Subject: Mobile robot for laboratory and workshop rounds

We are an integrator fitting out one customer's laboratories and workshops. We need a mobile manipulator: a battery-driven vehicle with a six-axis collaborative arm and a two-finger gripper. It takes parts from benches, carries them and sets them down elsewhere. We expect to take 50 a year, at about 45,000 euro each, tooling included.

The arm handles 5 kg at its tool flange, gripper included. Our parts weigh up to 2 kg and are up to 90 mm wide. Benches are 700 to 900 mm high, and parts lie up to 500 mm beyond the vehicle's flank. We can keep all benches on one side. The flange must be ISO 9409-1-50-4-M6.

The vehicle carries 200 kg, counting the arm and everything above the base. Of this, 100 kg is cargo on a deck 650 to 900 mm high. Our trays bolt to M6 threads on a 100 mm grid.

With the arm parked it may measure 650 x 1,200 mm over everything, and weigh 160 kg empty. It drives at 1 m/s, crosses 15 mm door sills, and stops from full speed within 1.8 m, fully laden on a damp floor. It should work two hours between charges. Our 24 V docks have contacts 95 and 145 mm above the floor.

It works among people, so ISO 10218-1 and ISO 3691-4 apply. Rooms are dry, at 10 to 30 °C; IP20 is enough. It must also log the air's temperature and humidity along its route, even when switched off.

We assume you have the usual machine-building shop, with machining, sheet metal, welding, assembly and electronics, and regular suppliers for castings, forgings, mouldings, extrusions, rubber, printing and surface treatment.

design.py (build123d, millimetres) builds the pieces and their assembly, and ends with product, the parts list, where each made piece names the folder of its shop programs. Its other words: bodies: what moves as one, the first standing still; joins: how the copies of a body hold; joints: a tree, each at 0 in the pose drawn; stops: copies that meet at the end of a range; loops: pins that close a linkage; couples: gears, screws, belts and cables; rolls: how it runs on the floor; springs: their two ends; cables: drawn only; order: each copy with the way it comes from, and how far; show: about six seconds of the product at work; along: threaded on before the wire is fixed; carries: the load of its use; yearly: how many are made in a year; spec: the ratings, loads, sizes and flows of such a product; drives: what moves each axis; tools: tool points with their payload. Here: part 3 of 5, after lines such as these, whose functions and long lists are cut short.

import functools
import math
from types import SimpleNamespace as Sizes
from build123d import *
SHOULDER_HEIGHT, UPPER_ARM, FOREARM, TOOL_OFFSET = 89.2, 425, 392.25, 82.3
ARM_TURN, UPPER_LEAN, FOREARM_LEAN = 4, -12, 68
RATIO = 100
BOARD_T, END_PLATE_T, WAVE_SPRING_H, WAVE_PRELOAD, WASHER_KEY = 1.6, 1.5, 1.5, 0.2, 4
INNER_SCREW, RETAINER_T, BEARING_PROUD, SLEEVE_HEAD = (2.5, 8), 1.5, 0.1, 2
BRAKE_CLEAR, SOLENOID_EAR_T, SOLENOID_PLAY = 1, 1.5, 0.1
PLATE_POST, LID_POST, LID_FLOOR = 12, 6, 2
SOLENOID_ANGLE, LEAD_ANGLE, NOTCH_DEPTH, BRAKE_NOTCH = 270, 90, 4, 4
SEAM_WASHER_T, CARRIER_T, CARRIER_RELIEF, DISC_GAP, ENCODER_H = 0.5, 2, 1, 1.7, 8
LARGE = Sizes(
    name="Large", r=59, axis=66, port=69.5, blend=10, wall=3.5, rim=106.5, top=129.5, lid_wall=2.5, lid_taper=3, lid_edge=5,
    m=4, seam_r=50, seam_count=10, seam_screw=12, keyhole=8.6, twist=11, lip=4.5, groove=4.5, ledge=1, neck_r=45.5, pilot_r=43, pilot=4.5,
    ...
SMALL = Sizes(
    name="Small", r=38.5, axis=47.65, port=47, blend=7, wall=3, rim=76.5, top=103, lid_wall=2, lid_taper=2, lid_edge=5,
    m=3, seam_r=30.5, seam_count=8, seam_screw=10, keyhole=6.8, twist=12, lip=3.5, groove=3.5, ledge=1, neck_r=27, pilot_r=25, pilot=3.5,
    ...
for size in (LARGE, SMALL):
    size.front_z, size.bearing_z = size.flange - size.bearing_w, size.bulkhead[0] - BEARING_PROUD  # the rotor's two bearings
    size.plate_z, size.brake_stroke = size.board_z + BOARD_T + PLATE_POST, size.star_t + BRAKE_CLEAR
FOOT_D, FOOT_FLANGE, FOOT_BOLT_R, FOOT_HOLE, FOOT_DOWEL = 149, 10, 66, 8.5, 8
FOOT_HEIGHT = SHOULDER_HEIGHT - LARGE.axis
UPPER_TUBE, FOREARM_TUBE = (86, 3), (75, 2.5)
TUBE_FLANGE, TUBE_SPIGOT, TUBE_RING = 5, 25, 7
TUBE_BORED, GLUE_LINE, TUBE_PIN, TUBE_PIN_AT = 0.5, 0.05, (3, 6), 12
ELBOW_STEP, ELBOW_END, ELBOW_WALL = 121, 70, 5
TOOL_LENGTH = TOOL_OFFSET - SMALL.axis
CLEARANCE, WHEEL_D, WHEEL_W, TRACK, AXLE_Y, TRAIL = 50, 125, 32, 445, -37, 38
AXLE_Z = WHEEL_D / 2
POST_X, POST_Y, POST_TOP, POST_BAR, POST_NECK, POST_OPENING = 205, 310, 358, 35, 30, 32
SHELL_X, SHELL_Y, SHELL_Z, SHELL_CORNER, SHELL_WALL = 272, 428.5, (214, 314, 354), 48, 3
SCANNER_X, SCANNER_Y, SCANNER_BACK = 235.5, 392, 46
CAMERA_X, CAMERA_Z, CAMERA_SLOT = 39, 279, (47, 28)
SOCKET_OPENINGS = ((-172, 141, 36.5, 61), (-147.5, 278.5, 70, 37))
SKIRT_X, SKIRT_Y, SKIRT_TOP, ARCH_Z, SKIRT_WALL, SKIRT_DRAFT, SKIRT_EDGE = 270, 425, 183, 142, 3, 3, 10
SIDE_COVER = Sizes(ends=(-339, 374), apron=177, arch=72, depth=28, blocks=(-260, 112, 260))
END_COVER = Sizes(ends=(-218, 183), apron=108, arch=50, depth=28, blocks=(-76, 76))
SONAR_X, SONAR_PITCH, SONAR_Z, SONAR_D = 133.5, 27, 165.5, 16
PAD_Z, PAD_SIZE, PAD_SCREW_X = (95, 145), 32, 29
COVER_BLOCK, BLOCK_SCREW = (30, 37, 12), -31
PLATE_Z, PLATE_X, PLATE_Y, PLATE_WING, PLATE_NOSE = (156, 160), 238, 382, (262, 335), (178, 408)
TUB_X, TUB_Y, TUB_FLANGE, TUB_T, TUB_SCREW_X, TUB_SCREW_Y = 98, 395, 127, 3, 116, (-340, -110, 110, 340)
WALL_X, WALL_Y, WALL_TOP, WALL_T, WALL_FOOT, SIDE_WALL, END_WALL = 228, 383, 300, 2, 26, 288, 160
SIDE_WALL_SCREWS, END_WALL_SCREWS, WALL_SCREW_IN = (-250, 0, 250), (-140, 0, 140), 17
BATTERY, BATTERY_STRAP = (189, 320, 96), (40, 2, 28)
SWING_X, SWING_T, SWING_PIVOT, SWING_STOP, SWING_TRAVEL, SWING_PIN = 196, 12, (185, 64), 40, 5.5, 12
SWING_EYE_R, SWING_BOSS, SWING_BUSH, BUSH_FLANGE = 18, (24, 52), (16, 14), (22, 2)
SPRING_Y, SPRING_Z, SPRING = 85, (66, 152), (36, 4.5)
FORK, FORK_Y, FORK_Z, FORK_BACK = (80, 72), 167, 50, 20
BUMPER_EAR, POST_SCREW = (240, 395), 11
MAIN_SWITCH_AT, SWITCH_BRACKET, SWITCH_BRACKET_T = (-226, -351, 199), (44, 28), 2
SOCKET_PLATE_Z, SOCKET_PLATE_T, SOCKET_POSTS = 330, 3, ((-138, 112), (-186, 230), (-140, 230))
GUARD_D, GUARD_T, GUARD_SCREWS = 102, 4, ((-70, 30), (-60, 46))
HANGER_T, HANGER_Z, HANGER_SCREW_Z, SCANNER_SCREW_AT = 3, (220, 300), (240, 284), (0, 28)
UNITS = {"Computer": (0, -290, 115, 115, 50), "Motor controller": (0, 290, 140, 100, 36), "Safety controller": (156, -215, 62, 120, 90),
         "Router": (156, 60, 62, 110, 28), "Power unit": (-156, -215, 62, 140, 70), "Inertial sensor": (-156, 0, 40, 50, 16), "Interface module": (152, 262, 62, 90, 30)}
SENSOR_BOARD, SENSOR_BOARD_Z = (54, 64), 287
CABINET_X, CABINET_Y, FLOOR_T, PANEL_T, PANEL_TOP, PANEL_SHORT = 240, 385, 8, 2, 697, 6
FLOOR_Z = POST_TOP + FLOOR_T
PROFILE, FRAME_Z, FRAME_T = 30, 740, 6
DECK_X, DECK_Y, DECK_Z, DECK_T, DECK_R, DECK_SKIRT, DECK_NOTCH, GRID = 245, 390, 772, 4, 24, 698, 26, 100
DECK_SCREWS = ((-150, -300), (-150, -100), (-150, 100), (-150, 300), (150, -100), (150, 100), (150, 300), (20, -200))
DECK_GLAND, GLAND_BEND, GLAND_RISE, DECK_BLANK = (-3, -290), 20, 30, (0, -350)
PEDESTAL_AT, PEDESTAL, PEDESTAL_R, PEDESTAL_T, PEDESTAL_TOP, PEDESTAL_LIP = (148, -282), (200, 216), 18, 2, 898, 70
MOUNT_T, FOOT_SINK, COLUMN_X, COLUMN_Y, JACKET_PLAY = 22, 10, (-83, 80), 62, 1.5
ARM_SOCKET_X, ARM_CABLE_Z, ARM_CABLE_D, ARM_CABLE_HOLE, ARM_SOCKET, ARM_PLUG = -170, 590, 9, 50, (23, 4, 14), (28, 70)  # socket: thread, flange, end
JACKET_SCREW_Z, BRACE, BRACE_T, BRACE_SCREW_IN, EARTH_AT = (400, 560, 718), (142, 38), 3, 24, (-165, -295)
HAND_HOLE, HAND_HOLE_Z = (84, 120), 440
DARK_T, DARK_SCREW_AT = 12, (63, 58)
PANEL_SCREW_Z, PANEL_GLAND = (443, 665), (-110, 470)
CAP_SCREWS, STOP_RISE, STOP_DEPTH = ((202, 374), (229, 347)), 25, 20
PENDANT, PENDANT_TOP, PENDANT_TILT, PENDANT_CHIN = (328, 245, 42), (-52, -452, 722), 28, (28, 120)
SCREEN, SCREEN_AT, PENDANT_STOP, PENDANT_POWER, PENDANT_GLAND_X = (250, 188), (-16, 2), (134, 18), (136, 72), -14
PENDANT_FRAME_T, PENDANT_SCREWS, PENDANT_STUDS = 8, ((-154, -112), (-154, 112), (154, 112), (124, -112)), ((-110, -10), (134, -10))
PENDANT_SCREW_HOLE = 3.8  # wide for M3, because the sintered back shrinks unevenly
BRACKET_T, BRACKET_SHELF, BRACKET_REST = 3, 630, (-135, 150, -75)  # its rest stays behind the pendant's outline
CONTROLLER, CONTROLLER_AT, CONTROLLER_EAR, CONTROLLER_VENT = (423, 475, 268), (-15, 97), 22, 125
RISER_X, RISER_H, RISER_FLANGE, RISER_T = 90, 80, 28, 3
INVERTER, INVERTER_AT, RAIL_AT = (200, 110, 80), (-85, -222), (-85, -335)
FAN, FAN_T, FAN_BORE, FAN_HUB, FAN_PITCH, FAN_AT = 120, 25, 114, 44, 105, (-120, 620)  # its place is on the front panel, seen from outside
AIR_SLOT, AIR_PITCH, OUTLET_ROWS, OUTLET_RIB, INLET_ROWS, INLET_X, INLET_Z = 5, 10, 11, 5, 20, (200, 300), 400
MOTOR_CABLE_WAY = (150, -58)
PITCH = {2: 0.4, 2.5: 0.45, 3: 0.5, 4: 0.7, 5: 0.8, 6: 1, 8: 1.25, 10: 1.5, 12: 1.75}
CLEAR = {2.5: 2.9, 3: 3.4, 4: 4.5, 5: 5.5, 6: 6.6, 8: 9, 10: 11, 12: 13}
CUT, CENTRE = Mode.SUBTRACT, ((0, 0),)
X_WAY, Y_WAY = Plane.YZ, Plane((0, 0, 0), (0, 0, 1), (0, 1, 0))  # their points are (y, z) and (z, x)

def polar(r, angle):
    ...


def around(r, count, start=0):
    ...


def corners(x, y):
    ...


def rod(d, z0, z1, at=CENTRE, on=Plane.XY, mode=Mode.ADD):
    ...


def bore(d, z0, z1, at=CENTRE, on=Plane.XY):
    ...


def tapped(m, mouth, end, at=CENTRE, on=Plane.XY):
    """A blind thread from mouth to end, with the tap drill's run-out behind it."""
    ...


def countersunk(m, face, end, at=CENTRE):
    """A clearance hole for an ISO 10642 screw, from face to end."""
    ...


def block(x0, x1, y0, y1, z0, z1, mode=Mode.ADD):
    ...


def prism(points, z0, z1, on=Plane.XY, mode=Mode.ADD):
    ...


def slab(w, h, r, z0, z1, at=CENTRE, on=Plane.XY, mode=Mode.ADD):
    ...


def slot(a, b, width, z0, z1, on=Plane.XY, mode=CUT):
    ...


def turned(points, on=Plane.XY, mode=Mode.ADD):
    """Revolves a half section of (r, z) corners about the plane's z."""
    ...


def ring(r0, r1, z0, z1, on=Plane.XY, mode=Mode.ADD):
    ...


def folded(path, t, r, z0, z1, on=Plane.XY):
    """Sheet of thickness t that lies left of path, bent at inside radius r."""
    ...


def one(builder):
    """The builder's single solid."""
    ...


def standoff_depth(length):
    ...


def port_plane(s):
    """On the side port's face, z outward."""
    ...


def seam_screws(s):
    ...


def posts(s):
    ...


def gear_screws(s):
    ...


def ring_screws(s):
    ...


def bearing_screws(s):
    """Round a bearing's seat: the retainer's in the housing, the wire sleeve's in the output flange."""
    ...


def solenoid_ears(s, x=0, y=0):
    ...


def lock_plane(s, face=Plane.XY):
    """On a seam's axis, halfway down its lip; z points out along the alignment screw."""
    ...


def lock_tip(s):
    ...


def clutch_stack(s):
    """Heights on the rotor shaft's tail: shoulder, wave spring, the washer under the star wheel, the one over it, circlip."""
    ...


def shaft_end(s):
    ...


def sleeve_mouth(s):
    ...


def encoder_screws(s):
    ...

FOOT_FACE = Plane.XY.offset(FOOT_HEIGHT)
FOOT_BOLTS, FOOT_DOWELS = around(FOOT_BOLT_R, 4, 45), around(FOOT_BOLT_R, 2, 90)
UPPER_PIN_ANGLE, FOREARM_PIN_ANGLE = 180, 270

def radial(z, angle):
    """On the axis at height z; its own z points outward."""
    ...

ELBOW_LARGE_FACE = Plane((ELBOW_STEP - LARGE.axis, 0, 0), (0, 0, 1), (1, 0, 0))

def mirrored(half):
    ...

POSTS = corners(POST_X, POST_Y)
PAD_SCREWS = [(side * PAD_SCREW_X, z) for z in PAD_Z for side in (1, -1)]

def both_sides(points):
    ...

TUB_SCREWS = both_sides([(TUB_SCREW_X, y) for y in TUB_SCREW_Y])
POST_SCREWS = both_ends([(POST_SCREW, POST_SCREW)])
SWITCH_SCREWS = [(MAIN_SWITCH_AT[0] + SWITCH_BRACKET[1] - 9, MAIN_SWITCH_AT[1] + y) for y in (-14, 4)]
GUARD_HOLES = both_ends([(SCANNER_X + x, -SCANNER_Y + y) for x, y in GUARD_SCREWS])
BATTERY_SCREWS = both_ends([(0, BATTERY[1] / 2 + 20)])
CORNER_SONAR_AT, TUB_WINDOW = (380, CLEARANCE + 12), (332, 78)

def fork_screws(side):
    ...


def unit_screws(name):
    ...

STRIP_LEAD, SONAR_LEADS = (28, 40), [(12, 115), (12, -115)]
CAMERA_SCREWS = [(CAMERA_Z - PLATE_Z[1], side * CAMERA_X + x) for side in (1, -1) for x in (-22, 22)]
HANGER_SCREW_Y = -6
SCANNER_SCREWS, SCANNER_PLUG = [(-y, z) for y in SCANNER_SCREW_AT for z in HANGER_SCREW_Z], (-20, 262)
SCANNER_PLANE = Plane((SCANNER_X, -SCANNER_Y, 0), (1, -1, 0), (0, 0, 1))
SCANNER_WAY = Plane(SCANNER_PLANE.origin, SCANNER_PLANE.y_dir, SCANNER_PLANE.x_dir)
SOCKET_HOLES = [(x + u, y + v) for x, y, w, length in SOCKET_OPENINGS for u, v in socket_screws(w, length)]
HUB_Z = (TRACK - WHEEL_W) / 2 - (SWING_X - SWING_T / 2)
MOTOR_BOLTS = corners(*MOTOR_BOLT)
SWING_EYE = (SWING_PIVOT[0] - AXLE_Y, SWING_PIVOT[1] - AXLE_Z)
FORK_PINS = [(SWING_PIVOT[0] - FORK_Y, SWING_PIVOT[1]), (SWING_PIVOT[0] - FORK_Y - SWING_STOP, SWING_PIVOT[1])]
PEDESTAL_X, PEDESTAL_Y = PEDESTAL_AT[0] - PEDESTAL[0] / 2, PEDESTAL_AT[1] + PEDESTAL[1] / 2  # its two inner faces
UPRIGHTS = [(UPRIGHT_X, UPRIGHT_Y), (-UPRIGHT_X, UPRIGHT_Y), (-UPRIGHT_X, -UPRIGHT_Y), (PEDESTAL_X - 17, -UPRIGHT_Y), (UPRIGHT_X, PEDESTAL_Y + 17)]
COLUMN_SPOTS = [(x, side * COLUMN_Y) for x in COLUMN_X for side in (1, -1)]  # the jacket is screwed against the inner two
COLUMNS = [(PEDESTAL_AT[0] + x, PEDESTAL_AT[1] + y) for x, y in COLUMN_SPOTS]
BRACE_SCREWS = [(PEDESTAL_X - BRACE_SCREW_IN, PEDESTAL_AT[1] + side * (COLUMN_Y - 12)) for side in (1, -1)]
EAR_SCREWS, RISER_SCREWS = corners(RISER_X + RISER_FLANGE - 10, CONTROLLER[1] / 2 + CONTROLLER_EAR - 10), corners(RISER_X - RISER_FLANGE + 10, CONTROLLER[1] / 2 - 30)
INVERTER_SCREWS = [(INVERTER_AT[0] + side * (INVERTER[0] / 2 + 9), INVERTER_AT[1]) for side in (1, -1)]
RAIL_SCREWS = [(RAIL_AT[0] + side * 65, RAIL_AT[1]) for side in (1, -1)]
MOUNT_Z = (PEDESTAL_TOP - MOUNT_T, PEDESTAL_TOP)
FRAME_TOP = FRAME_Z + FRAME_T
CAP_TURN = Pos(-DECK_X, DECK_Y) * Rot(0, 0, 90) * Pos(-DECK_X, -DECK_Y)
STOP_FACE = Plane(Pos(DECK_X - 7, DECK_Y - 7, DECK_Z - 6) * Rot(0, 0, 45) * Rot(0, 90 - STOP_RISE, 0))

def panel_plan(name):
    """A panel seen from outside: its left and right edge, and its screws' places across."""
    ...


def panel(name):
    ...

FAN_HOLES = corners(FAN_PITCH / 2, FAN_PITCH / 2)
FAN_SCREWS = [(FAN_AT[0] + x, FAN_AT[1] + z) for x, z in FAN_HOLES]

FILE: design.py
def make_front_panel():
    with BuildPart() as sheet:
        panel("Front")
        bore(CLEAR[4], 0, PANEL_T, FAN_SCREWS)
        for k in range(OUTLET_ROWS):  # the fan's outlet
            rise = AIR_PITCH * (k - OUTLET_ROWS // 2)
            near, far = (OUTLET_RIB + AIR_SLOT) / 2, round(math.sqrt(((FAN_BORE - AIR_SLOT) / 2) ** 2 - rise ** 2))
            for side in (1, -1):
                slot((FAN_AT[0] + side * near, FAN_AT[1] + rise), (FAN_AT[0] + side * far, FAN_AT[1] + rise), AIR_SLOT, 0, PANEL_T)
    return one(sheet)


def make_left_panel():
    with BuildPart() as sheet:
        panel("Left")
        for k in range(INLET_ROWS):  # air inlet, beside the inverter and behind the controller
            slot(*[(x, INLET_Z + AIR_PITCH * k) for x in INLET_X], AIR_SLOT, 0, PANEL_T)
    return one(sheet)


def make_corner_trim():
    """Covers a front upright's edge between two panels, in line with the corner cap. That edge is its z axis."""
    out, leg = DECK_X + 1 - CABINET_X, 0.3 - PANEL_SHORT
    with BuildPart() as trim:
        prism([(leg, 0), (0, 0), (0, leg), (out, leg, 4), (out, out, 7), (leg, out, 4)], 0, PANEL_TOP - POST_TOP)
    return one(trim)


def make_pedestal_outer():
    """The two faces that show from outside; both seams lie on the deck's side."""
    x, y = PEDESTAL[0] / 2, PEDESTAL[1] / 2
    with BuildPart() as jacket:
        folded([(-x, PEDESTAL_LIP - y), (-x, -y), (x, -y), (x, y), (x - PEDESTAL_LIP, y)], PEDESTAL_T, PEDESTAL_R - PEDESTAL_T, FLOOR_Z, PEDESTAL_TOP)
        bore(CLEAR[5], -x, 0, [(-COLUMN_Y, z) for z in JACKET_SCREW_Z], X_WAY)
    return one(jacket)

def make_pedestal_inner():
    x, y = PEDESTAL[0] / 2, PEDESTAL[1] / 2
    with BuildPart() as jacket:
        folded([(x - PEDESTAL_LIP, y), (-x, y), (-x, PEDESTAL_LIP - y)], PEDESTAL_T, PEDESTAL_R - PEDESTAL_T, FLOOR_Z, PEDESTAL_TOP)
        bore(CLEAR[5], -x, 0, [(COLUMN_Y, z) for z in JACKET_SCREW_Z], X_WAY)
        bore(ARM_CABLE_HOLE, -x, PEDESTAL_T - x, [(0, ARM_CABLE_Z)], X_WAY)
        slab(*HAND_HOLE, 12, -x, PEDESTAL_T - x, [(0, HAND_HOLE_Z)], X_WAY, CUT)  # inside the cabinet: a ratchet reaches the floor's fourth screw
    return one(jacket)


def make_pedestal_brace():
    """Ties the pedestal to the top frame, so that the arm's moment goes into the cabinet as a pair of forces."""
    (length, leg), y = BRACE, PEDESTAL_AT[1]
    with BuildPart() as brace:
        folded([(PEDESTAL_X, FRAME_Z - leg), (PEDESTAL_X, FRAME_Z), (PEDESTAL_X - leg, FRAME_Z)], BRACE_T, 3, -y - length / 2, -y + length / 2, Plane.XZ)
        bore(CLEAR[5], PEDESTAL_X - BRACE_T, PEDESTAL_X, [(y + side * COLUMN_Y, JACKET_SCREW_Z[-1]) for side in (1, -1)], X_WAY)
        bore(CLEAR[5], FRAME_Z - BRACE_T, FRAME_Z, BRACE_SCREWS)
    return one(brace)


def make_mount_plate():
    """The welded jacket slides down over it and the columns with 1.5 of play all round, and is then drawn against the inner columns."""
    with BuildPart() as plate:
        slab(PEDESTAL[0] - 2 * PEDESTAL_T - 4 * JACKET_PLAY, PEDESTAL[1] - 2 * PEDESTAL_T - 2 * JACKET_PLAY, PEDESTAL_R - PEDESTAL_T, *MOUNT_Z)
        bore(FOOT_D + 1, PEDESTAL_TOP - FOOT_SINK, PEDESTAL_TOP)
        bore(50, *MOUNT_Z)
        bore(8, *MOUNT_Z, FOOT_BOLTS)
        bore(FOOT_DOWEL - 0.02, *MOUNT_Z, FOOT_DOWELS)
        bore(CLEAR[8], *MOUNT_Z, COLUMN_SPOTS)
        bore(14, PEDESTAL_TOP - 9, PEDESTAL_TOP, COLUMN_SPOTS)
        bore(6, *MOUNT_Z, corners(*DARK_SCREW_AT))
    return one(plate)


def make_dark_plate():
    # In two halves, which come off so that a spanner reaches the base joint's seam
    with BuildPart() as plate:
        slab(*PEDESTAL, PEDESTAL_R, 0, DARK_T)
        chamfer(plate.faces().sort_by(Axis.Z)[-1].edges(), 6)
        bore(2 * LARGE.r + 4, 0, DARK_T)
        bore(FOOT_D + 1, 0, DARK_T - 3)
        countersunk(6, DARK_T, 0, corners(*DARK_SCREW_AT))
        split(bisect_by=X_WAY, keep=Keep.TOP)
    return one(plate)


def make_controller_riser():
    """Two of them lift the controller, so that a hand reaches the base's plugs under it."""
    half = CONTROLLER[1] / 2 + CONTROLLER_EAR
    with BuildPart() as riser:
        folded([(RISER_X - RISER_FLANGE, 0), (RISER_X, 0), (RISER_X, RISER_H - RISER_T), (RISER_X + RISER_FLANGE, RISER_H - RISER_T)], RISER_T, 3, -half, half, Plane.XZ)
        bore(CLEAR[5], 0, RISER_T, RISER_SCREWS)
        bore(5, RISER_H - RISER_T, RISER_H, EAR_SCREWS)
    return one(riser)


# On the controller's rear face, z outward: the arm's socket has the open cabinet before it, and is reached with the left panel off.
ARM_SOCKET_FACE = Plane((ARM_SOCKET_X - CONTROLLER_AT[0], -CONTROLLER[1] / 2, ARM_CABLE_Z - FLOOR_Z - RISER_H), (1, 0, 0), (0, -1, 0))


def make_arm_controller():
    """It lies along the cabinet. Its own fan draws air in at the rear end, from the open bay beside the pedestal, and blows it out at the front end,
    50 short of the front panel. A ratchet reaches the floor's front left screw under it."""
    (w, length, h), (d, flange, end) = CONTROLLER, ARM_SOCKET
    with BuildPart() as case:
        slab(w, length, 5, 0, h)
        slab(2 * (RISER_X + RISER_FLANGE), length + 2 * CONTROLLER_EAR, 3, 0, 2)
        bore(CLEAR[5], 0, 2, EAR_SCREWS)
        slab(28, 28, 3, 0, flange, on=ARM_SOCKET_FACE)
        rod(d, flange, end, on=ARM_SOCKET_FACE)
        rows = CONTROLLER_VENT // AIR_PITCH + 1
        with Locations(*[(0, side * length / 2, h / 2 + AIR_PITCH * (k - rows // 2)) for side in (1, -1) for k in range(rows)]):
            Box(CONTROLLER_VENT, 2 * AIR_SLOT, AIR_SLOT, mode=CUT)  # the louvres before its two filter mats
    return one(case)


def make_arm_plug():
    """Keyed M23 plug with a ring nut and a cord grip; the controller's face is z = 0."""
    (d, flange, end), (outside, length) = ARM_SOCKET, ARM_PLUG
    with BuildPart() as plug:
        turned([(d / 2, flange), (outside / 2, flange, 0.5), (outside / 2, 26, 0.5), (12, 26), (12, length - 12), (9, length - 10), (9, length, 1), (0, length), (0, end + 1), (d / 2, end + 1)])
    return one(plug)


def make_inverter():
    with BuildPart() as case:
        slab(INVERTER[0], INVERTER[1], 5, 0, INVERTER[2])
        slab(INVERTER[0] + 36, 60, 4, 0, 2)
        bore(CLEAR[5], 0, 2, both_sides([(INVERTER[0] / 2 + 9, 0)]))
    return one(case)


def make_mounting_rail():
    """35 mm top-hat rail, EN 60715."""
    with BuildPart() as rail:
        prism(mirrored([(13.5, 0), (13.5, 6.5), (17.5, 6.5), (17.5, 7.5), (12.5, 7.5), (12.5, 1)]), -75, 75, X_WAY)
        bore(CLEAR[5], 0, 1, both_sides([(65, 0)]))
    return one(rail)


def rail_unit(w):
    with BuildPart() as case:
        block(-w / 2, w / 2, -42, 42, 4.5, 95)
        prism(mirrored([(17, 4.5), (17, 6.4), (17.6, 6.4), (17.6, 7.5)]), -w, w, X_WAY, CUT)
    return one(case)


def make_safety_relay():
    return rail_unit(22.5)


def make_fuse_terminal():
    return rail_unit(8)


def make_contactor():
    return rail_unit(45)


def make_fan():
    """It blows out through the front panel, and sits beside the controller's air outlet, which it leaves free."""
    with BuildPart() as fan:
        slab(FAN, FAN, 4, -FAN_T, 0)
        ring(FAN_HUB / 2, FAN_BORE / 2, -FAN_T, 0, mode=CUT)
        for tip in around(FAN_BORE / 2 + 1, 4, 45):
            slot((0, 0), tip, 2, -2, 0, mode=Mode.ADD)
        bore(4, -FAN_T, 0, FAN_HOLES)
    return one(fan)


# ================================================================ pendant: its face is z = 0, x to the right, y up
def pendant_outline(inset=0):
    (w, h, _), (chin, rise) = PENDANT, PENDANT_CHIN
    x, y = w / 2 - inset, h / 2 - inset
    return [(-x, -y, 12 - inset), (x - chin, -y, 12 - inset), (x, rise - h / 2, 150), (x, y, 12 - inset), (-x, y, 12 - inset)]


SCREEN_RECESS = (SCREEN[0] + 14, SCREEN[1] + 14)


def make_pendant_frame():
    with BuildPart() as frame:
        prism(pendant_outline(), -PENDANT_FRAME_T, 0)
        chamfer(frame.faces().sort_by(Axis.Z)[-1].edges(), 1.5)
        slab(*SCREEN, 3.5, -PENDANT_FRAME_T, 0, [SCREEN_AT], mode=CUT)
        slab(*SCREEN_RECESS, 4, -PENDANT_FRAME_T, -2, [SCREEN_AT], mode=CUT)
        bore(22.3, -PENDANT_FRAME_T, 0, [PENDANT_STOP])
        bore(16.2, -PENDANT_FRAME_T, 0, [PENDANT_POWER])
        tapped(3, -PENDANT_FRAME_T, -3.7, PENDANT_SCREWS)
    return one(frame)


PENDANT_GLAND_AT = (-PENDANT[2] / 2 - 3, PENDANT_GLAND_X)


def make_pendant_back():
    depth = PENDANT[2]
    with BuildPart() as back:
        prism(pendant_outline(0.5), -depth, -PENDANT_FRAME_T)
        fillet(back.faces().sort_by(Axis.Z)[0].edges(), 5)
        prism(pendant_outline(3), -depth + 2.5, 0, mode=CUT)
        rod(12, -depth + 2.5, -PENDANT_FRAME_T, PENDANT_SCREWS)
        bore(PENDANT_SCREW_HOLE, -depth, 0, PENDANT_SCREWS)
        bore(6.5, -depth, -PENDANT_FRAME_T - 4.5, PENDANT_SCREWS)
        rod(12, -depth + 2.5, -depth + 12, PENDANT_STUDS)
        bore(5.6, -depth, -depth + 12, PENDANT_STUDS)
        bore(16.2, -PENDANT[1] / 2, -PENDANT[1] / 2 + 4, [PENDANT_GLAND_AT], Y_WAY)
    return one(back)


def make_touch_screen():
    with BuildPart() as screen:
        slab(SCREEN_RECESS[0] - 1, SCREEN_RECESS[1] - 1, 4, -14, -2)
    return one(screen)


def make_pendant_stop_switch():
    with BuildPart() as switch:
        turned([(0, -34), (11, -34), (11, 0), (22, 0), (22, 2, 0.5), (14, 8), (6.05, 8), (6.05, 0), (0, 0)])
    return one(switch)


def make_pendant_stop_button():
    with BuildPart() as button:
        turned([(0, 4), (6, 4), (6, 13), (20, 13, 1), (20, 20), (15, 25), (0, 27)])
    return one(button)


def make_switch_nut():
    with BuildPart() as nut:
        ring(11, 14, 0, 5)
    return one(nut)


def make_power_button():
    with BuildPart() as button:
        turned([(0, -28), (8, -28), (8, 0), (11, 0), (11, 2, 0.8), (7.5, 2), (7.5, 3.5, 0.5), (0, 3.5)])
    return one(button)


PENDANT_FACE = Plane(Pos(PENDANT_TOP) * Rot(90 - PENDANT_TILT, 0, 0) * Pos(0, -PENDANT[1] / 2, 0))
BRACKET_FACE = -CABINET_Y - PANEL_T


def make_pendant_bracket():
    """The pendant hangs in its two keyholes; the right one lies under the stop button."""
    back, (left, right, low) = PENDANT_FACE.offset(-PENDANT[2]), BRACKET_REST
    knee = back.from_local_coords((0, (BRACKET_SHELF - back.origin.Z) / back.y_dir.Z, 0))
    tip = back.from_local_coords((0, low, 0))
    x0, x1, screws = panel_plan("Rear")
    x1, left, right, near, far = x1 - 3, back.origin.X + left, back.origin.X + right, BRACKET_FACE - 18, knee.Y + 12
    with BuildPart() as bracket:
        folded([(BRACKET_FACE - BRACKET_T, PANEL_SCREW_Z[1] + 12), (BRACKET_FACE - BRACKET_T, BRACKET_SHELF), (knee.Y, knee.Z), (tip.Y, tip.Z)], BRACKET_T, 3, x0, right, X_WAY)
        prism([(left, tip.Y - 10), (left, far, 10), (x0 - 10, near), (x0 - 10, tip.Y - 10)], tip.Z - 10, BRACKET_SHELF + 10, mode=CUT)
        prism([(x1, BRACKET_FACE + 1), (x1, near, 8), (right + 10, far), (right + 10, BRACKET_FACE + 1)], BRACKET_SHELF - 10, PANEL_TOP, mode=CUT)
        ends = bracket.edges().filter_by(lambda edge: abs(edge.length - BRACKET_T) < 0.001).group_by(Axis.Z)
        fillet(ends[0], 15)
        fillet(bracket.edges().filter_by(Axis.Y).group_by(Axis.Z)[-1], 5)
        bore(CLEAR[5], BRACKET_FACE - BRACKET_T, BRACKET_FACE, [(PANEL_SCREW_Z[1], x) for x in screws], Y_WAY)
        for x, y in PENDANT_STUDS:
            slot((x, y), (x, y + 10), CLEAR[4], -BRACKET_T, 0, back)
            bore(8.5, -BRACKET_T, 0, [(x, y + 10)], back)
    return one(bracket)


# ================================================================ where each copy sits, and the order of assembly
places, bodies, order = {}, {"base": []}, []
joins, joints, couples, drives, loops, stops, springs, cables = [], [], [], [], [], [], [], []
HERE, HALF_TURN, OVER = Location(), Rot(0, 0, 180), Rot(180, 0, 0)
UP, DOWN = (0, 0, 1), (0, 0, -1)
SCREW_NAMES = {"ISO4762": "Cap screw", "ISO7380": "Button screw", "ISO10642": "Countersunk screw", "ISO4026": "Set screw"}
hardware = {}


def frame(origin, z, x):
    return Plane(origin, x, z).location


def point(at, *local):
    return [round(v, 3) for v in (at * Pos(*local)).position]


def way(at, local=UP):
    return [round(v, 5) for v in (at * Pos(*local)).position - at.position]


def spots(at, points, z=0, turn=HERE):
    return [at * Pos(x, y, z) * turn for x, y in points]


def place(piece, body, *where):
    first = len(places.setdefault(piece, []))
    places[piece] += where
    names = [f"{piece}-{first + k + 1}" for k in range(len(where))]
    bodies.setdefault(body, []).extend(names)
    return names


def put(steps, names, comes_from=None, travel=60, **how):
    steps.append({"put": names, **({"from": list(comes_from), "travel": travel} if comes_from else {}), **how})
    return names


def fit(steps, piece, body, at, local=UP, travel=60, onto=None, by="glue", **how):
    """One copy at a place; it comes from a side of its own frame (None for the first of a group), and may be joined to a copy that is there."""
    name, = put(steps, place(piece, body, at), local and way(at, local), travel, **how)
    if onto:
        joins.append([name, onto, by])
    return name


def screws(steps, standard, m, length, body, where, grade="", **how):
    """Stainless, unless they have a grade. Those without a lock nut are set with thread locker."""
    size = f"M{m}x{length} {grade}".strip()
    name = f"{SCREW_NAMES[standard]} {size}"
    hardware[name] = {"bought": f"{standard} {size}", "finish": "blackened steel" if grade else "stainless steel"}
    return put(steps, place(name, body, *where), None if how else way(where[0]), length + 10, **how)


def lock_nuts(steps, m, body, where):
    name = f"Lock nut M{m}"
    hardware[name] = {"bought": f"ISO10511 M{m}", "finish": "stainless steel"}
    put(steps, place(name, body, *where), way(where[0]), 12)


def inserts(steps, where, into):
    for at in where:
        fit(steps, "Thread insert", "base", at, DOWN, 12, into, "press")


def dowels(steps, d, length, body, where, into, local=UP):
    name = f"Dowel {d}x{length}"
    hardware[name] = {"bought": f"ISO2338 {d}x{length}"}
    names = put(steps, place(name, body, *where), way(where[0], local), length + 2)
    joins.extend([pin, into, "press"] for pin in names)
    return names


def thread(male, d, start, end, pitch=None):
    return {"male": male, "d": d, "pitch": pitch or PITCH[d], "from": list(start), "to": list(end)}


def standoffs(steps, m, length, body, where):
    name = f"Standoff M{m}x{length:g}"
    hardware[name] = {"bought": f"hexagon standoff M{m} x {length:g}, male-female", "material": "brass", "finish": "nickel",
                      "threads": [thread(True, m, (0, 0, 0), (0, 0, -6)), thread(False, m, (0, 0, length), (0, 0, length - standoff_depth(length)))]}
    put(steps, place(name, body, *where), way(where[0]), 10)


def group(steps, name, inner, comes_from, travel=80, **how):
    steps.append({"group": name, "steps": inner})
    put(steps, ["@" + name], comes_from, travel, **how)


def hinge(name, on, moves, at, local=UP, **more):
    joints.append({"name": name, "type": "hinge", "on": on, "moves": moves, "at": point(at, 0, 0, 0), "axis": way(at, local), **more})


def cable(d, finish, path, hangs=False):
    """Straight runs between corners (body, point), with round bends; one that hangs bends as widely as its runs allow."""
    points = [Vector(*p) for _, p in path]
    runs = [b - a for a, b in zip(points, points[1:])]
    through = [(path[0][0], points[0], runs[0].normalized())]
    for (body, _), here, before, after in zip(path[1:], points[1:], runs, runs[1:]):
        a, b = before.normalized(), after.normalized()
        back = 3.4 * d * math.tan(math.radians(a.get_angle(b)) / 2)
        wide = max(back, 0.48 * min(before.length, after.length) * hangs)
        through += [(body, here - a * wide, a), (body, here + b * wide, b)] if back > 0.01 else [(body, here, a)]
    through.append((path[-1][0], points[-1], runs[-1].normalized()))
    cables.append({"d": d, "finish": finish, "through": [[body, [round(v, 2) for v in p], [round(v, 4) for v in w]] for body, p, w in through]})


def lead(d, finish, *points, body="base", hangs=False):
    cable(d, finish, [(body, p) for p in points], hangs)


# ---------------------------------------------------------------- chassis
BENEATH, ABOVE = PLATE_Z
chassis = fit(order, "Chassis plate", "base", HERE, None)
for at in spots(HERE, both_sides([MOTOR_CABLE_WAY]), ABOVE):
    fit(order, "Wide grommet", "base", at, UP, 12, chassis, "press")
for name, (x, y, *_) in UNITS.items():
    fit(order, name, "base", Pos(x, y, ABOVE))
    screws(order, "ISO7380", 4, 10, "base", spots(HERE, unit_screws(name), BENEATH, OVER))
steps = []
fit(steps, "Battery tub", "base", HERE, None)
for side in (1, -1):
    at = Pos(side * TUB_X, *CORNER_SONAR_AT) * Rot(0, 0, 90 - 90 * side)
    fit(steps, "Corner sonar", "base", at, (1, 0, 0), 20)
    screws(steps, "ISO7380", 4, 8, "base", [at * Pos(-TUB_T, 0, z) * Rot(0, -90, 0) for z in (8, 58)])
group(order, "tub", steps, DOWN)
screws(order, "ISO7380", 6, 16, "base", spots(HERE, TUB_SCREWS, ABOVE))
lock_nuts(order, 6, "base", spots(HERE, TUB_SCREWS, BENEATH - TUB_T, OVER))
fit(order, "Battery", "base", Pos(0, 0, CLEARANCE + TUB_T), UP, 260)
fit(order, "Battery strap", "base", Pos(0, 0, CLEARANCE + TUB_T), UP, 260)
screws(order, "ISO10642", 4, 12, "base", spots(HERE, BATTERY_SCREWS, CLEARANCE, OVER))
lock_nuts(order, 4, "base", spots(HERE, BATTERY_SCREWS, CLEARANCE + TUB_T + BATTERY_STRAP[1]))

for piece, turn in (("Main switch", HERE), ("Charge socket", HALF_TURN)):
    fit(order, "Switch bracket", "base", turn, UP, 20)
    screws(order, "ISO7380", 4, 6, "base", spots(turn, SWITCH_SCREWS, ABOVE + SWITCH_BRACKET_T))
    at = turn * frame(MAIN_SWITCH_AT, (-1, 0, 0), UP)
    fit(order, piece, "base", at * Pos(0, 0, -SWITCH_BRACKET_T), DOWN, 30)
    fit(order, "Switch nut", "base", at, UP, 25)

rolling = []
for side, hand in ((1, "right"), (-1, "left")):
    swing, wheel = f"{hand} swing arm", f"{hand} wheel"
    fork = fit(order, "Swing fork", "base", Pos(side * SWING_X, FORK_Y), DOWN)
    screws(order, "ISO4762", 6, 16, "base", spots(HERE, fork_screws(side), ABOVE))
    fit(order, "Spring seat", "base", Pos(side * SWING_X, SPRING_Y, BENEATH), DOWN)
    screws(order, "ISO4762", 6, 16, "base", [Pos(side * SWING_X, SPRING_Y, ABOVE)])
    coil = fit(order, "Wheel spring", "base", Pos(side * SWING_X, SPRING_Y, SPRING_Z[0]), DOWN)
    motor = frame((side * (SWING_X - SWING_T / 2), AXLE_Y, AXLE_Z), (side, 0, 0), (0, 1, 0))
    plate, hub = frame((side * SWING_X - SWING_T / 2, AXLE_Y, AXLE_Z), (1, 0, 0), (0, 1, 0)), motor * Pos(0, 0, HUB_Z)
    steps, rim = [], []
    arm = fit(steps, "Swing arm", swing, plate, None)
    eye = plate * Pos(*SWING_EYE, SWING_T / 2)
    boss = fit(steps, "Swing boss", swing, eye, UP, 40, arm, "weld")  # a 4 mm fillet on each side
    for turn in (HERE, OVER):
        fit(steps, "Swing bush", swing, eye * turn * Pos(0, 0, SWING_BOSS[1] / 2), UP, 20, boss, "press")
    gear_motor_parts = put(steps, place(f"{hand.title()} gear motor", swing, motor) + place(f"{hand.title()} motor shaft", wheel, motor), way(motor, DOWN))
    screws(steps, "ISO7380", 6, 25, swing, spots(motor, MOTOR_BOLTS, SWING_T))
    fit(steps, "Hub key", wheel, hub, (1, 0, 0), 8, gear_motor_parts[1], "press")
    tread = fit(rim, "Drive tyre", wheel, hub * Pos(0, 0, WHEEL_W / 2) * Rot(0, -90, 0), None)
    fit(rim, "Drive hub", wheel, hub, UP, 40, tread)
    group(steps, wheel, rim, way(motor), 40)
    fit(steps, "Hub washer", wheel, hub * Pos(0, 0, 24), UP, 15)
    screws(steps, "ISO7380", 6, 16, wheel, [hub * Pos(0, 0, 26)])
    group(order, f"{hand} drive", steps, DOWN)
    pins = [frame((side * (SWING_X - FORK[0] / 2), FORK_Y + y, z), (side, 0, 0), (0, 1, 0)) for y, z in FORK_PINS]
    _, stop_pin = dowels(order, SWING_PIN, FORK[0], "base", pins, fork)
    hinge(f"{hand} swing", "base", swing, Pos(side * SWING_X, *SWING_PIVOT), (-1, 0, 0), range=[-SWING_TRAVEL, SWING_TRAVEL])  # it drops into a dip, or when the casters climb a sill
    stops += [{"joint": f"{hand} swing", "at": end * SWING_TRAVEL, "between": [arm, stop_pin]} for end in (1, -1)]
    springs.append({"copy": coil, "from": ["base", [side * SWING_X, SPRING_Y, SPRING_Z[1]]], "to": [swing, [side * SWING_X, SPRING_Y, SPRING_Z[0]]]})
    hinge(wheel, swing, wheel, Pos(side * TRACK / 2, AXLE_Y, AXLE_Z), (-1, 0, 0))
    drives.append({"joint": wheel, "by": gear_motor_parts, "rated": 12, "peak": 30, "speed": 1010, "brake": True})
    rolling.append([wheel, tread])

for (x, y), name in zip(POSTS, ("front right", "front left", "rear left", "rear right")):
    swivel, wheel, at, axle = f"{name} swivel", f"{name} caster", Pos(x, y), Pos(x, y - TRAIL, AXLE_Z)
    fit(order, "Load post", "base", at * Rot(0, 0, 0 if x > 0 else 180))
    screws(order, "ISO10642", 4, 12, "base", spots(at, POST_SCREWS, BENEATH, OVER))
    parts = put(order, place("Caster head", "base", at) + place("Caster fork", swivel, at) + place("Caster wheel", wheel, axle) + place("Caster tyre", wheel, axle), DOWN, 30)
    hinge(swivel, "base", swivel, at * Pos(0, 0, 146))
    hinge(wheel, swivel, wheel, axle, (-1, 0, 0))
    rolling.append([wheel, parts[3]])

for end, turn in (("Rear", HERE), ("Front", HALF_TURN)):  # the base's two halves are alike, half a turn apart
    side_wall, end_wall = turn * Pos(WALL_X, 0, ABOVE) * Rot(0, 0, -90), turn * Pos(0, -WALL_Y, ABOVE) * HALF_TURN
    for kind, at, holes in (("Side", side_wall, SIDE_WALL_SCREWS), ("End", end_wall, END_WALL_SCREWS)):
        sheet = fit(order, f"{kind} wall", "base", at, UP, 200)
        screws(order, "ISO7380", 4, 6, "base", spots(at, [(x, -WALL_SCREW_IN) for x in holes], WALL_T))
        for z, x in [STRIP_LEAD, *(SONAR_LEADS if kind == "End" else ())]:
            fit(order, "Wall grommet", "base", at * Pos(x, -WALL_T, z) * Rot(90, 0, 0), UP, 8, sheet, "press")
        fit(order, f"{kind} light strip", "base", at * Pos(0, 0, SKIRT_TOP - ABOVE), (0, 1, 0), 10, sheet)
    if end == "Front":
        for side in (1, -1):
            fit(order, "Depth camera", "base", Pos(side * CAMERA_X, WALL_Y, CAMERA_Z), (0, 1, 0), 20)
        screws(order, "ISO7380", 3, 8, "base", [end_wall * Pos(x, -WALL_T, z) * Rot(90, 0, 0) for z, x in CAMERA_SCREWS])
    fit(order, "Scanner guard", "base", turn * Pos(SCANNER_X, -SCANNER_Y, BENEATH - GUARD_T), (0.7071, -0.7071, 0), 120)
    screws(order, "ISO7380", 4, 8, "base", spots(turn, GUARD_HOLES[:2], BENEATH - GUARD_T, OVER))
    steps = []
    fit(steps, "Scanner hanger", "base", turn, None)
    fit(steps, "Scanner", "base", turn * SCANNER_PLANE.location, (1, 0, 0), 20)
    screws(steps, "ISO7380", 5, 10, "base", spots(turn * SCANNER_WAY.location, SCANNER_SCREWS, -SCANNER_BACK - HANGER_T, OVER))
    group(order, f"{end.lower()} scanner", steps, way(turn, (1, 0, 0)), 120)
    screws(order, "ISO7380", 5, 12, "base", spots(turn * X_WAY.location, [(-POST_Y - HANGER_SCREW_Y, z) for z in HANGER_SCREW_Z], POST_X + POST_BAR / 2 + HANGER_T))
    fit(order, "Bumper", "base", turn, (0.7071, 0.7071, 0), 70)
    screws(order, "ISO4762", 4, 10, "base", spots(turn, [BUMPER_EAR], BENEATH - 6, OVER))

for end, turn in (("Rear", HERE), ("Front", HALF_TURN)):
    for kind, piece, c, at in (("Side", "Side cover", SIDE_COVER, turn * frame((SKIRT_X - SIDE_COVER.depth, 0, 0), (1, 0, 0), (0, 1, 0))),
                               ("End", f"{end} cover", END_COVER, turn * frame((0, END_COVER.depth - SKIRT_Y, 0), (0, -1, 0), (1, 0, 0)))):
        steps = []
        cover = fit(steps, piece, "base", at, None)
        lugs = [at * frame((x, ABOVE, c.depth - SKIRT_WALL), (0, 1, 0), (-1, 0, 0)) for x in c.blocks]
        for lug in lugs:
            inner = []
            lug_block = fit(inner, "Cover block", "base", lug, None, onto=cover)
            inserts(inner, [lug * Pos(0, BLOCK_SCREW)], lug_block)
            group(steps, lug_block.lower(), inner, way(lug, (0, -1, 0)), 30)
        for x in (SONAR_X, -SONAR_X) if kind == "End" else ():
            fit(steps, "Sonar", "base", at * Pos(x, SONAR_Z, c.depth), DOWN, 35, cover)
        if piece == "Front cover":
            for z in PAD_Z:
                fit(steps, "Charging pad", "base", at * Pos(0, z, c.depth), DOWN, 35)
            screws(steps, "ISO7380", 4, 10, "base", spots(at, PAD_SCREWS, c.depth))
        fit(steps, f"{kind} light guide", "base", at * Pos(sum(c.ends) / 2, SKIRT_TOP, 0) * Rot(SKIRT_DRAFT - 90, 0, 0) * Pos(0, -8.5, 0.06), UP, 20, cover)
        group(order, f"{end.lower()} {kind.lower()} cover", steps, way(at), 60)
        screws(order, "ISO7380", 4, 12, "base", [lug * Pos(0, BLOCK_SCREW, BENEATH - ABOVE) * OVER for lug in lugs])

standoffs(order, 6, SOCKET_PLATE_Z - ABOVE, "base", spots(HERE, SOCKET_POSTS, ABOVE))
steps = []
fit(steps, "Socket plate", "base", Pos(0, 0, SOCKET_PLATE_Z), None)
for piece, (x, y, *_) in zip(("Power socket", "Signal socket"), SOCKET_OPENINGS):
    fit(steps, piece, "base", Pos(x, y, SHELL_Z[2]), UP, 30)
screws(steps, "ISO7380", 4, 10, "base", spots(HERE, SOCKET_HOLES, SOCKET_PLATE_Z, OVER))
group(order, "sockets", steps, UP, 40)
screws(order, "ISO7380", 6, 10, "base", spots(HERE, SOCKET_POSTS, SOCKET_PLATE_Z + SOCKET_PLATE_T))
shell = fit(order, "Top shell", "base", HERE, UP, 160)
joins += [[shell, f"Load post-{k + 1}", "rests"] for k in range(len(POSTS))]
SENSOR_FACE = Pos(0, -SHELL_Y + 1.3, SENSOR_BOARD_Z) * Rot(88.8, 0, 0)
tape = fit(order, "Sensor pad", "base", SENSOR_FACE * Pos(0, -6), UP, 20, shell)
fit(order, "Sensor board", "base", SENSOR_FACE * Pos(0, 0, 4), UP, 20, tape)

# ---------------------------------------------------------------- cabinet
steps = []
fit(steps, "Cabinet floor", "base", HERE, None)
for piece, feet in (("Upright", UPRIGHTS), ("Column", COLUMNS)):
    put(steps, place(piece, "base", *spots(HERE, feet, FLOOR_Z)), UP, 20)
    screws(steps, "ISO10642", 8, 25, "base", spots(HERE, feet, POST_TOP, OVER))
group(order, "cabinet frame", steps, UP, 20)
screws(order, "ISO4762", 10, 25, "base", spots(HERE, POSTS, FLOOR_Z))
PEDESTAL_FRAME = Pos(*PEDESTAL_AT)
JACKET_FACE = frame((PEDESTAL_X, PEDESTAL_AT[1], 0), (-1, 0, 0), (0, -1, 0))
for z in JACKET_SCREW_Z:
    put(order, place("Slot nut", "base", *spots(JACKET_FACE, both_sides([(COLUMN_Y, z)]), -PEDESTAL_T, Rot(0, 0, 90))), UP, MOUNT_Z[0] + 10 - z)
mount = fit(order, "Mount plate", "base", PEDESTAL_FRAME)
screws(order, "ISO4762", 8, 30, "base", spots(PEDESTAL_FRAME, COLUMN_SPOTS, PEDESTAL_TOP - 9))
steps = []
half = fit(steps, "Pedestal outer", "base", PEDESTAL_FRAME, None)
other_half = fit(steps, "Pedestal inner", "base", PEDESTAL_FRAME, (-0.7071, 0.7071, 0), 40, half, "weld")  # two TIG butt seams, ground flush
group(order, "pedestal jacket", steps, None, path=[[-JACKET_PLAY, 0, 0], [0, 0, 550]])
fit(order, "Pedestal grommet", "base", JACKET_FACE * Pos(0, ARM_CABLE_Z), UP, 12, other_half, "press")
screws(order, "ISO7380", 5, 10, "base", spots(JACKET_FACE, both_sides([(COLUMN_Y, z) for z in JACKET_SCREW_Z[:-1]])))
screws(order, "ISO7380", 5, 8, "base", [Pos(*EARTH_AT, FLOOR_Z)])  # the earth stud, in a bare thread
fit(order, "Inverter", "base", Pos(*INVERTER_AT, FLOOR_Z), UP, 400)
screws(order, "ISO7380", 5, 10, "base", spots(HERE, INVERTER_SCREWS, FLOOR_Z + 2))
at = Pos(*CONTROLLER_AT, FLOOR_Z)
put(order, place("Controller riser", "base", at, at * HALF_TURN), UP, 400)
screws(order, "ISO7380", 5, 10, "base", spots(at, RISER_SCREWS, RISER_T))
fit(order, "Arm controller", "base", at * Pos(0, 0, RISER_H), UP, 400)
screws(order, "ISO7380", 5, 8, "base", spots(at, EAR_SCREWS, RISER_H + 2))
rail = fit(order, "Mounting rail", "base", Pos(*RAIL_AT, FLOOR_Z), UP, 400)
screws(order, "ISO7380", 5, 8, "base", spots(HERE, RAIL_SCREWS, FLOOR_Z + 1))
RELAY_X, FUSE_X, CONTACTOR_X = RAIL_AT[0] - 35, RAIL_AT[0] - 13, RAIL_AT[0] + 20
for piece, x in (("Safety relay", RELAY_X), ("Fuse terminal", FUSE_X), ("Contactor", CONTACTOR_X)):
    fit(order, piece, "base", Pos(x, RAIL_AT[1], FLOOR_Z), UP, 400, rail, "snap")
fit(order, "Pedestal brace", "base", HERE, (-1, 0, 0), 30)
screws(order, "ISO7380", 5, 12, "base", spots(JACKET_FACE, both_sides([(COLUMN_Y, JACKET_SCREW_Z[-1])]), BRACE_T))

PANELS = {"Rear": frame((0, -CABINET_Y, 0), (0, -1, 0), (1, 0, 0)), "Right": frame((CABINET_X, 0, 0), (1, 0, 0), (0, 1, 0)),
          "Front": frame((0, CABINET_Y, 0), (0, 1, 0), (-1, 0, 0)), "Left": frame((-CABINET_X, 0, 0), (-1, 0, 0), (0, -1, 0))}
for z in PANEL_SCREW_Z:
    put(order, place("Slot nut", "base", *[at * Pos(x, z) * Rot(0, 0, 90) for name, at in PANELS.items() for x in panel_plan(name)[2]]), UP, FRAME_Z + 10 - z)
fit(order, "Top frame", "base", HERE, UP, 180)
screws(order, "ISO10642", 8, 25, "base", spots(HERE, UPRIGHTS, FRAME_TOP))
screws(order, "ISO7380", 5, 8, "base", spots(HERE, BRACE_SCREWS, FRAME_Z - BRACE_T, OVER))
for piece, turn in (("Stop cap", HERE), ("Stop cap", HALF_TURN), ("Corner cap", CAP_TURN)):
    fit(order, piece, "base", turn, UP, 60)
    screws(order, "ISO7380", 4, 14, "base", spots(turn, CAP_SCREWS, FRAME_TOP + 8))
for turn, cap in ((HERE, "Stop cap-1"), (HALF_TURN, "Stop cap-2")):
    at = turn * STOP_FACE.location
    fit(order, "Threaded bush", "base", at, UP, 25, cap)
    put(order, place("Stop switch", "base", at) + place("Stop button", "base", at), way(at), 30)
standoffs(order, 4, DECK_Z - DECK_T - FRAME_TOP, "base", spots(HERE, DECK_SCREWS, FRAME_TOP))


def gland(steps, at, wall, piece="Gland"):
    fit(steps, piece, "base", at, UP, 12)
    fit(steps, "Gland nut", "base", at * Pos(0, 0, -wall - 4), DOWN, 8)


steps = []
fit(steps, "Deck", "base", HERE, None)
gland(steps, Pos(*DECK_GLAND, DECK_Z), DECK_T, "Elbow gland")
group(order, "deck", steps, UP, 220)
screws(order, "ISO10642", 4, 10, "base", spots(HERE, DECK_SCREWS, DECK_Z))
screws(order, "ISO7380", 6, 8, "base", [Pos(*DECK_BLANK, DECK_Z)], "10.9")  # a spare one, parked in the grid


def fit_panel(name):
    at, steps = PANELS[name], []
    fit(steps, f"{name} panel", "base", at, None)
    if name == "Rear":
        gland(steps, at * Pos(*PANEL_GLAND, PANEL_T), PANEL_T)
    if name == "Front":
        fit(steps, "Fan", "base", at * Pos(*FAN_AT), DOWN, 10)
        screws(steps, "ISO7380", 4, 10, "base", spots(at, FAN_SCREWS, PANEL_T))
    if len(steps) > 1:
        group(order, f"{name.lower()} panel", steps, way(at), 40)
    else:
        put(order, steps[0]["put"], way(at), 40)
    screws(order, "ISO7380", 5, 10, "base", spots(at, [(x, z) for x in panel_plan(name)[2] for z in PANEL_SCREW_Z[:1 if name == "Rear" else 2]], PANEL_T))


for name in ("Rear", "Right", "Front"):  # the left one follows once the arm is plugged in
    fit_panel(name)
for turn, upright in ((HERE, "Upright-1"), (CAP_TURN, "Upright-2")):
    fit(order, "Corner trim", "base", turn * Pos(CABINET_X, CABINET_Y, POST_TOP), (0.7071, 0.7071, 0), 20, upright)
bracket = fit(order, "Pendant bracket", "base", HERE, (0, -1, 0), 30)
screws(order, "ISO7380", 5, 12, "base", spots(PANELS["Rear"], [(x, PANEL_SCREW_Z[1]) for x in panel_plan("Rear")[2]], PANEL_T + BRACKET_T))

at, steps, tray = PENDANT_FACE.location, [], []
bezel = fit(steps, "Pendant frame", "base", at, None)
fit(steps, "Touch screen", "base", at * Pos(*SCREEN_AT), DOWN, 20, bezel)
put(steps, place("Pendant stop switch", "base", at * Pos(*PENDANT_STOP)) + place("Pendant stop button", "base", at * Pos(*PENDANT_STOP)), way(at), 40)
fit(steps, "Switch nut", "base", at * Pos(*PENDANT_STOP, -PENDANT_FRAME_T - 5), DOWN, 30)
fit(steps, "Power button", "base", at * Pos(*PENDANT_POWER), UP, 35)
fit(steps, "Gland nut", "base", at * Pos(*PENDANT_POWER, -PENDANT_FRAME_T - 4), DOWN, 25)
back = fit(tray, "Pendant back", "base", at, None)
PENDANT_OUTLET = at * Pos(PENDANT_GLAND_X, 0.5 - PENDANT[1] / 2, PENDANT_GLAND_AT[0]) * Rot(90, 0, 0)
gland(tray, PENDANT_OUTLET, 2.5)
inserts(tray, spots(at, PENDANT_STUDS, -PENDANT[2]), back)
screws(tray, "ISO4762", 4, 12, "base", spots(at, PENDANT_STUDS, -PENDANT[2] - BRACKET_T - 0.5, OVER))  # left proud and locked: they hang in the keyholes
group(steps, "pendant back", tray, way(at, DOWN), 40)
screws(steps, "ISO4762", 3, 8, "base", spots(at, PENDANT_SCREWS, -PENDANT_FRAME_T - 4.5, OVER))
group(order, "pendant", steps, None, path=[way(at, (0, 10, 0)), way(at, (0, 0, 40))])
joins.append([back, bracket, "rests"])

# ---------------------------------------------------------------- arm
VERTICAL = Vector(UP)
ASIDE, AHEAD = Vector(*polar(1, 180 + ARM_TURN)), Vector(*polar(1, 90 + ARM_TURN))
UPPER_WAY, FOREARM_WAY = (VERTICAL * polar(1, lean)[0] + AHEAD * polar(1, lean)[1] for lean in (UPPER_LEAN, FOREARM_LEAN))
LARGE_PORT, SMALL_PORT = port_plane(LARGE).location, port_plane(SMALL).location
FOOT = Pos(*PEDESTAL_AT, PEDESTAL_TOP - FOOT_SINK)
J1 = frame(FOOT.position + VERTICAL * FOOT_HEIGHT, VERTICAL, ASIDE)
J2 = frame((J1 * LARGE_PORT).position, ASIDE, UPPER_WAY)
J3 = frame(J2.position + UPPER_WAY * UPPER_ARM, ASIDE, -UPPER_WAY)
ELBOW = frame(J3.position - ASIDE * (ELBOW_STEP - LARGE.axis), FOREARM_WAY, ASIDE)
J4 = frame(ELBOW.position + FOREARM_WAY * FOREARM + ASIDE * SMALL.axis, -ASIDE, -FOREARM_WAY)
J5 = frame(J4.position + ASIDE * SMALL.port + AHEAD * SMALL.axis, -AHEAD, -ASIDE)
J6 = frame(J5.position + AHEAD * SMALL.port - VERTICAL * SMALL.axis, VERTICAL, -AHEAD)
TOOL = frame(J6.position - VERTICAL * TOOL_LENGTH, VERTICAL, -ASIDE)
# Each joint turns a full turn either way from the arm's zero pose, level and stretched out; the controller keeps the links apart.
TURN, ZERO_POSE = 360, {"base joint": -ARM_TURN, "shoulder joint": 90 - UPPER_LEAN, "elbow joint": UPPER_LEAN - FOREARM_LEAN, "wrist 1 joint": -FOREARM_LEAN, "wrist 2 joint": -90, "wrist 3 joint": 0}
modules = {}


def joint_module(name, s, piece, at, held, out, turning, parent):
    """A joint from its output end to its end plate. at, held: its housing's frame and body; out, turning: its output flange's."""
    steps, rotor, flange_steps, size, spinning = [], [], [], s.name, f"{name} rotor"
    case = fit(steps, piece, held, at, None)
    rear = at * Pos(0, 0, s.bearing_z)
    inner, _ = put(steps, place(f"{size} bearing inner ring", spinning, rear) + place(f"{size} bearing outer ring", held, rear), way(at, DOWN), s.bulkhead[1])
    fit(steps, f"{size} bearing retainer", held, rear * Pos(0, 0, -RETAINER_T), DOWN, s.bulkhead[1])
    screws(steps, "ISO7380", *INNER_SCREW, held, spots(rear, bearing_screws(s), -RETAINER_T, OVER))
    stator = fit(steps, f"{size} stator", held, at, DOWN, s.bulkhead[1], case)
    shaft = fit(rotor, f"{size} rotor shaft", spinning, at, None)
    magnets = fit(rotor, f"{size} rotor", spinning, at, UP, s.star_z, shaft)
    fit(rotor, f"{size} generator key", spinning, at, (1, 0, 0), 8, shaft, "press")
    group(steps, spinning, rotor, way(at, DOWN), s.board_z)  # a sleeve from the lid's side backs the inner ring while the shaft is pressed in
    joins.append([inner, shaft, "press"])
    fit(steps, f"{size} shaft ring", spinning, rear * Pos(0, 0, s.bearing_w), UP, 45, shaft, "clamp")
    sealing = []
    carrier = fit(sealing, f"{size} seal carrier", held, at, None, onto=case)
    fit(sealing, f"{size} lip seal", held, at, DOWN, 12, carrier, "press")
    group(steps, f"{name} seal", sealing, way(at, DOWN), 45)
    flexspline, ring_gear, wave = put(steps, place(f"{size} flexspline", held, at) + place(f"{size} circular spline", turning, out) + place(f"{size} wave generator", spinning, at), way(at, DOWN), 40)
    screws(steps, "ISO4762", s.m, s.gear_screw, held, spots(at, gear_screws(s), s.gear_z[0], OVER), "12.9")
    front = at * Pos(0, 0, s.front_z)
    inner, _ = put(steps, place(f"{size} bearing inner ring", spinning, front) + place(f"{size} bearing outer ring", turning, front), way(at, DOWN), 15)
    joins.append([inner, shaft, "press"])
    fit(steps, f"{size} shaft ring", spinning, front * Pos(0, 0, -s.shaft_ring[1]), DOWN, 10, shaft, "clamp")
    fit(flange_steps, f"{size} output flange", turning, out, None)
    fit(flange_steps, f"{size} preload spring", turning, out * Pos(0, 0, s.front_z - WAVE_SPRING_H), UP, 15)
    group(steps, f"{name} output", flange_steps, way(at, DOWN), 20)
    screws(steps, "ISO4762", s.m, s.ring_screw, turning, spots(out, ring_screws(s), -s.pilot, OVER), "12.9")  # 16 at 5 kN hold 460 N m by friction; 8 at 2.8 kN hold 74
    sleeve = fit(steps, f"{size} wire sleeve", turning, out, DOWN, s.top)
    screws(steps, "ISO7380", *INNER_SCREW, turning, spots(out, bearing_screws(s), sleeve_mouth(s), OVER))
    seam(steps, s, turning, out)
    seat, brake = at * Pos(*polar(s.solenoid_at, SOLENOID_ANGLE), s.bulkhead[1]), name.replace("joint", "brake")
    catch = put(steps, place(f"{size} brake solenoid", held, seat) + place(f"{size} brake pin", brake, seat), way(at), 60)
    screws(steps, "ISO7380", *INNER_SCREW, held, spots(seat, solenoid_ears(s), SOLENOID_EAR_T))
    joints.append({"name": brake, "type": "slide", "on": held, "moves": brake, "at": point(seat, 0, 0, 0), "axis": way(at), "range": [0, s.brake_stroke], "holds_by": catch})
    stack, slip = clutch_stack(s), name.replace("joint", "star")
    fit(steps, f"{size} clutch washer", spinning, at * Pos(0, 0, stack.shoulder), UP, 45)
    fit(steps, f"{size} brake spring", spinning, at * Pos(0, 0, stack.spring), UP, 45)
    washer = fit(steps, f"{size} clutch washer", spinning, at * Pos(0, 0, stack.under), UP, 45)
    star = fit(steps, f"{size} star wheel", slip, at * Pos(0, 0, s.star_z), UP, 45)
    fit(steps, f"{size} clutch washer", spinning, at * Pos(0, 0, stack.over), UP, 45)
    fit(steps, f"{size} circlip", spinning, at * Pos(0, 0, stack.clip), UP, 45, shaft, "clamp")
    fit(steps, f"{size} encoder disc", spinning, at * Pos(0, 0, shaft_end(s)), UP, 45, shaft)
    standoffs(steps, 3, s.board_z - s.bulkhead[1], held, spots(at, posts(s), s.bulkhead[1]))
    fit(steps, f"{size} drive board", held, at * Pos(0, 0, s.board_z), UP, 35)
    standoffs(steps, 3, PLATE_POST, held, spots(at, posts(s), s.board_z + BOARD_T))
    under, cover = at * Pos(0, 0, s.plate_z), []
    fit(cover, f"{size} end plate", held, under, None)
    _, hub = put(cover, place(f"{size} encoder case", held, under) + place(f"{size} magnet ring", turning, under), way(at, DOWN), 15)
    screws(cover, "ISO7380", 2.5, 5, held, spots(under, encoder_screws(s), END_PLATE_T))
    group(steps, f"{name} end plate", cover, way(at), 30)
    joins.append([hub, sleeve, "clamp"])
    standoffs(steps, 3, LID_POST, held, spots(under, posts(s), END_PLATE_T))  # they clamp the plate for good: the joint is calibrated with its lid off
    child = turning if parent == held else held
    hinge(name, parent, child, at, range=[ZERO_POSE[name] - TURN, ZERO_POSE[name] + TURN])
    hinge(spinning, held, spinning, at)
    hinge(slip, spinning, slip, at, holds_by=[washer, star])
    couples.append({"follows": spinning, "drive": name, "ratio": (RATIO + 1) * (1 if child == turning else -1), "between": [wave, ring_gear if child == turning else flexspline], "unit": True})
    drives.append({"joint": name, "by": [stator, magnets], "rated": s.torque[0], "peak": s.torque[1], "speed": 180, "brake": True})
    modules[name] = Sizes(s=s, at=at, held=held, out=out, turning=turning, case=case)
    return steps


def seam(steps, s, body, face):
    """Class 10.9, at 3.0 N m (small: 1.3): the seam holds 280 N m (small: 75) by friction."""
    name, thread_end = f"Seam screw M{s.m}x{s.seam_screw}", (0, 0, SEAM_WASHER_T - s.seam_screw)
    hardware[name] = {"bought": f"hexagon screw with captive washer ISO 10644 M{s.m} x {s.seam_screw} 10.9", "material": "steel", "finish": "zinc steel", "threads": [thread(True, s.m, (0, 0, 0), thread_end)]}
    put(steps, place(name, body, *spots(face, seam_screws(s), -s.lip, OVER)), way(face, DOWN), s.seam_screw + 10)


def twist_on(s, face, side):
    """Keyholes: a link comes on along the axis and is twisted home. side: 1 if it carries the screws, -1 if the keyholes."""
    return {"comes_from": way(face, (0, 0, side)), "travel": 25, "turn": {"at": point(face, 0, 0, 0), "axis": way(face), "angle": side * s.twist}}


def flange_screws(face):
    """They come in from the side, between the tube's two flanges."""
    for x, y in seam_screws(LARGE):
        screws(order, "ISO10642", 4, 14, "upper arm", [face * Pos(x, y, TUBE_FLANGE)], path=[way(face, (0, 0, 40)), way(face, (2 * x, 2 * y, 0))])


def close_seam(s, body, face, seat):
    """The alignment screw, and the glide ring over it."""
    screws(order, "ISO4026", s.lock_m, s.lock_screw, body, [face * lock_plane(s).location * Pos(0, 0, lock_tip(s) + s.lock_screw)])
    fit(order, f"{s.name} glide ring", body, face, None, onto=seat, by="clamp", in_place="opened")


def tube_pin(steps, tube, into, body, end, angle):
    dowels(steps, *TUBE_PIN, body, [end * radial(TUBE_PIN_AT, angle).location * Pos(0, 0, tube[0] / 2 - TUBE_PIN[1])], into)


dowels(order, FOOT_DOWEL, 20, "base", spots(FOOT, FOOT_DOWELS, -11), mount)
steps = []
fit(steps, "Foot", "base", FOOT, None)
fit(steps, "Gland", "base", FOOT * OVER, UP, 12)
group(order, "foot", steps, UP)
screws(order, "ISO7380", 8, 20, "base", spots(FOOT, FOOT_BOLTS, FOOT_FLANGE), "10.9")  # low heads, which the seam's spanner passes over
ARM_OUTLET = Pos(*CONTROLLER_AT, FLOOR_Z + RISER_H) * ARM_SOCKET_FACE.location
fit(order, "Arm plug", "base", ARM_OUTLET, UP, 20)
fit_panel("Left")
face = FOOT * FOOT_FACE.location
group(order, "base joint", joint_module("base joint", LARGE, "Base housing", J1, "shoulder", face, "base", "base"), **twist_on(LARGE, face, 1))
face = J1 * LARGE_PORT
group(order, "shoulder joint", joint_module("shoulder joint", LARGE, "Arm housing", J2, "upper arm", face, "shoulder", "shoulder"), **twist_on(LARGE, face, 1))

steps, ends = [], (J2 * LARGE_PORT, J3 * LARGE_PORT)
upper_tube = fit(steps, "Upper tube", "upper arm", ends[0] * Pos(0, 0, TUBE_FLANGE), None)
for face in ends:
    fit(steps, "Tube flange", "upper arm", face, DOWN, 35, upper_tube)
    tube_pin(steps, UPPER_TUBE, upper_tube, "upper arm", face * Pos(0, 0, TUBE_FLANGE), UPPER_PIN_ANGLE)
group(order, "upper tube", steps, way(ends[0]), 20)
flange_screws(ends[0])
face = ELBOW * ELBOW_LARGE_FACE.location
group(order, "elbow joint", joint_module("elbow joint", LARGE, "Arm housing", J3, "upper arm", face, "forearm", "upper arm"), tuple(UPPER_WAY), 20)
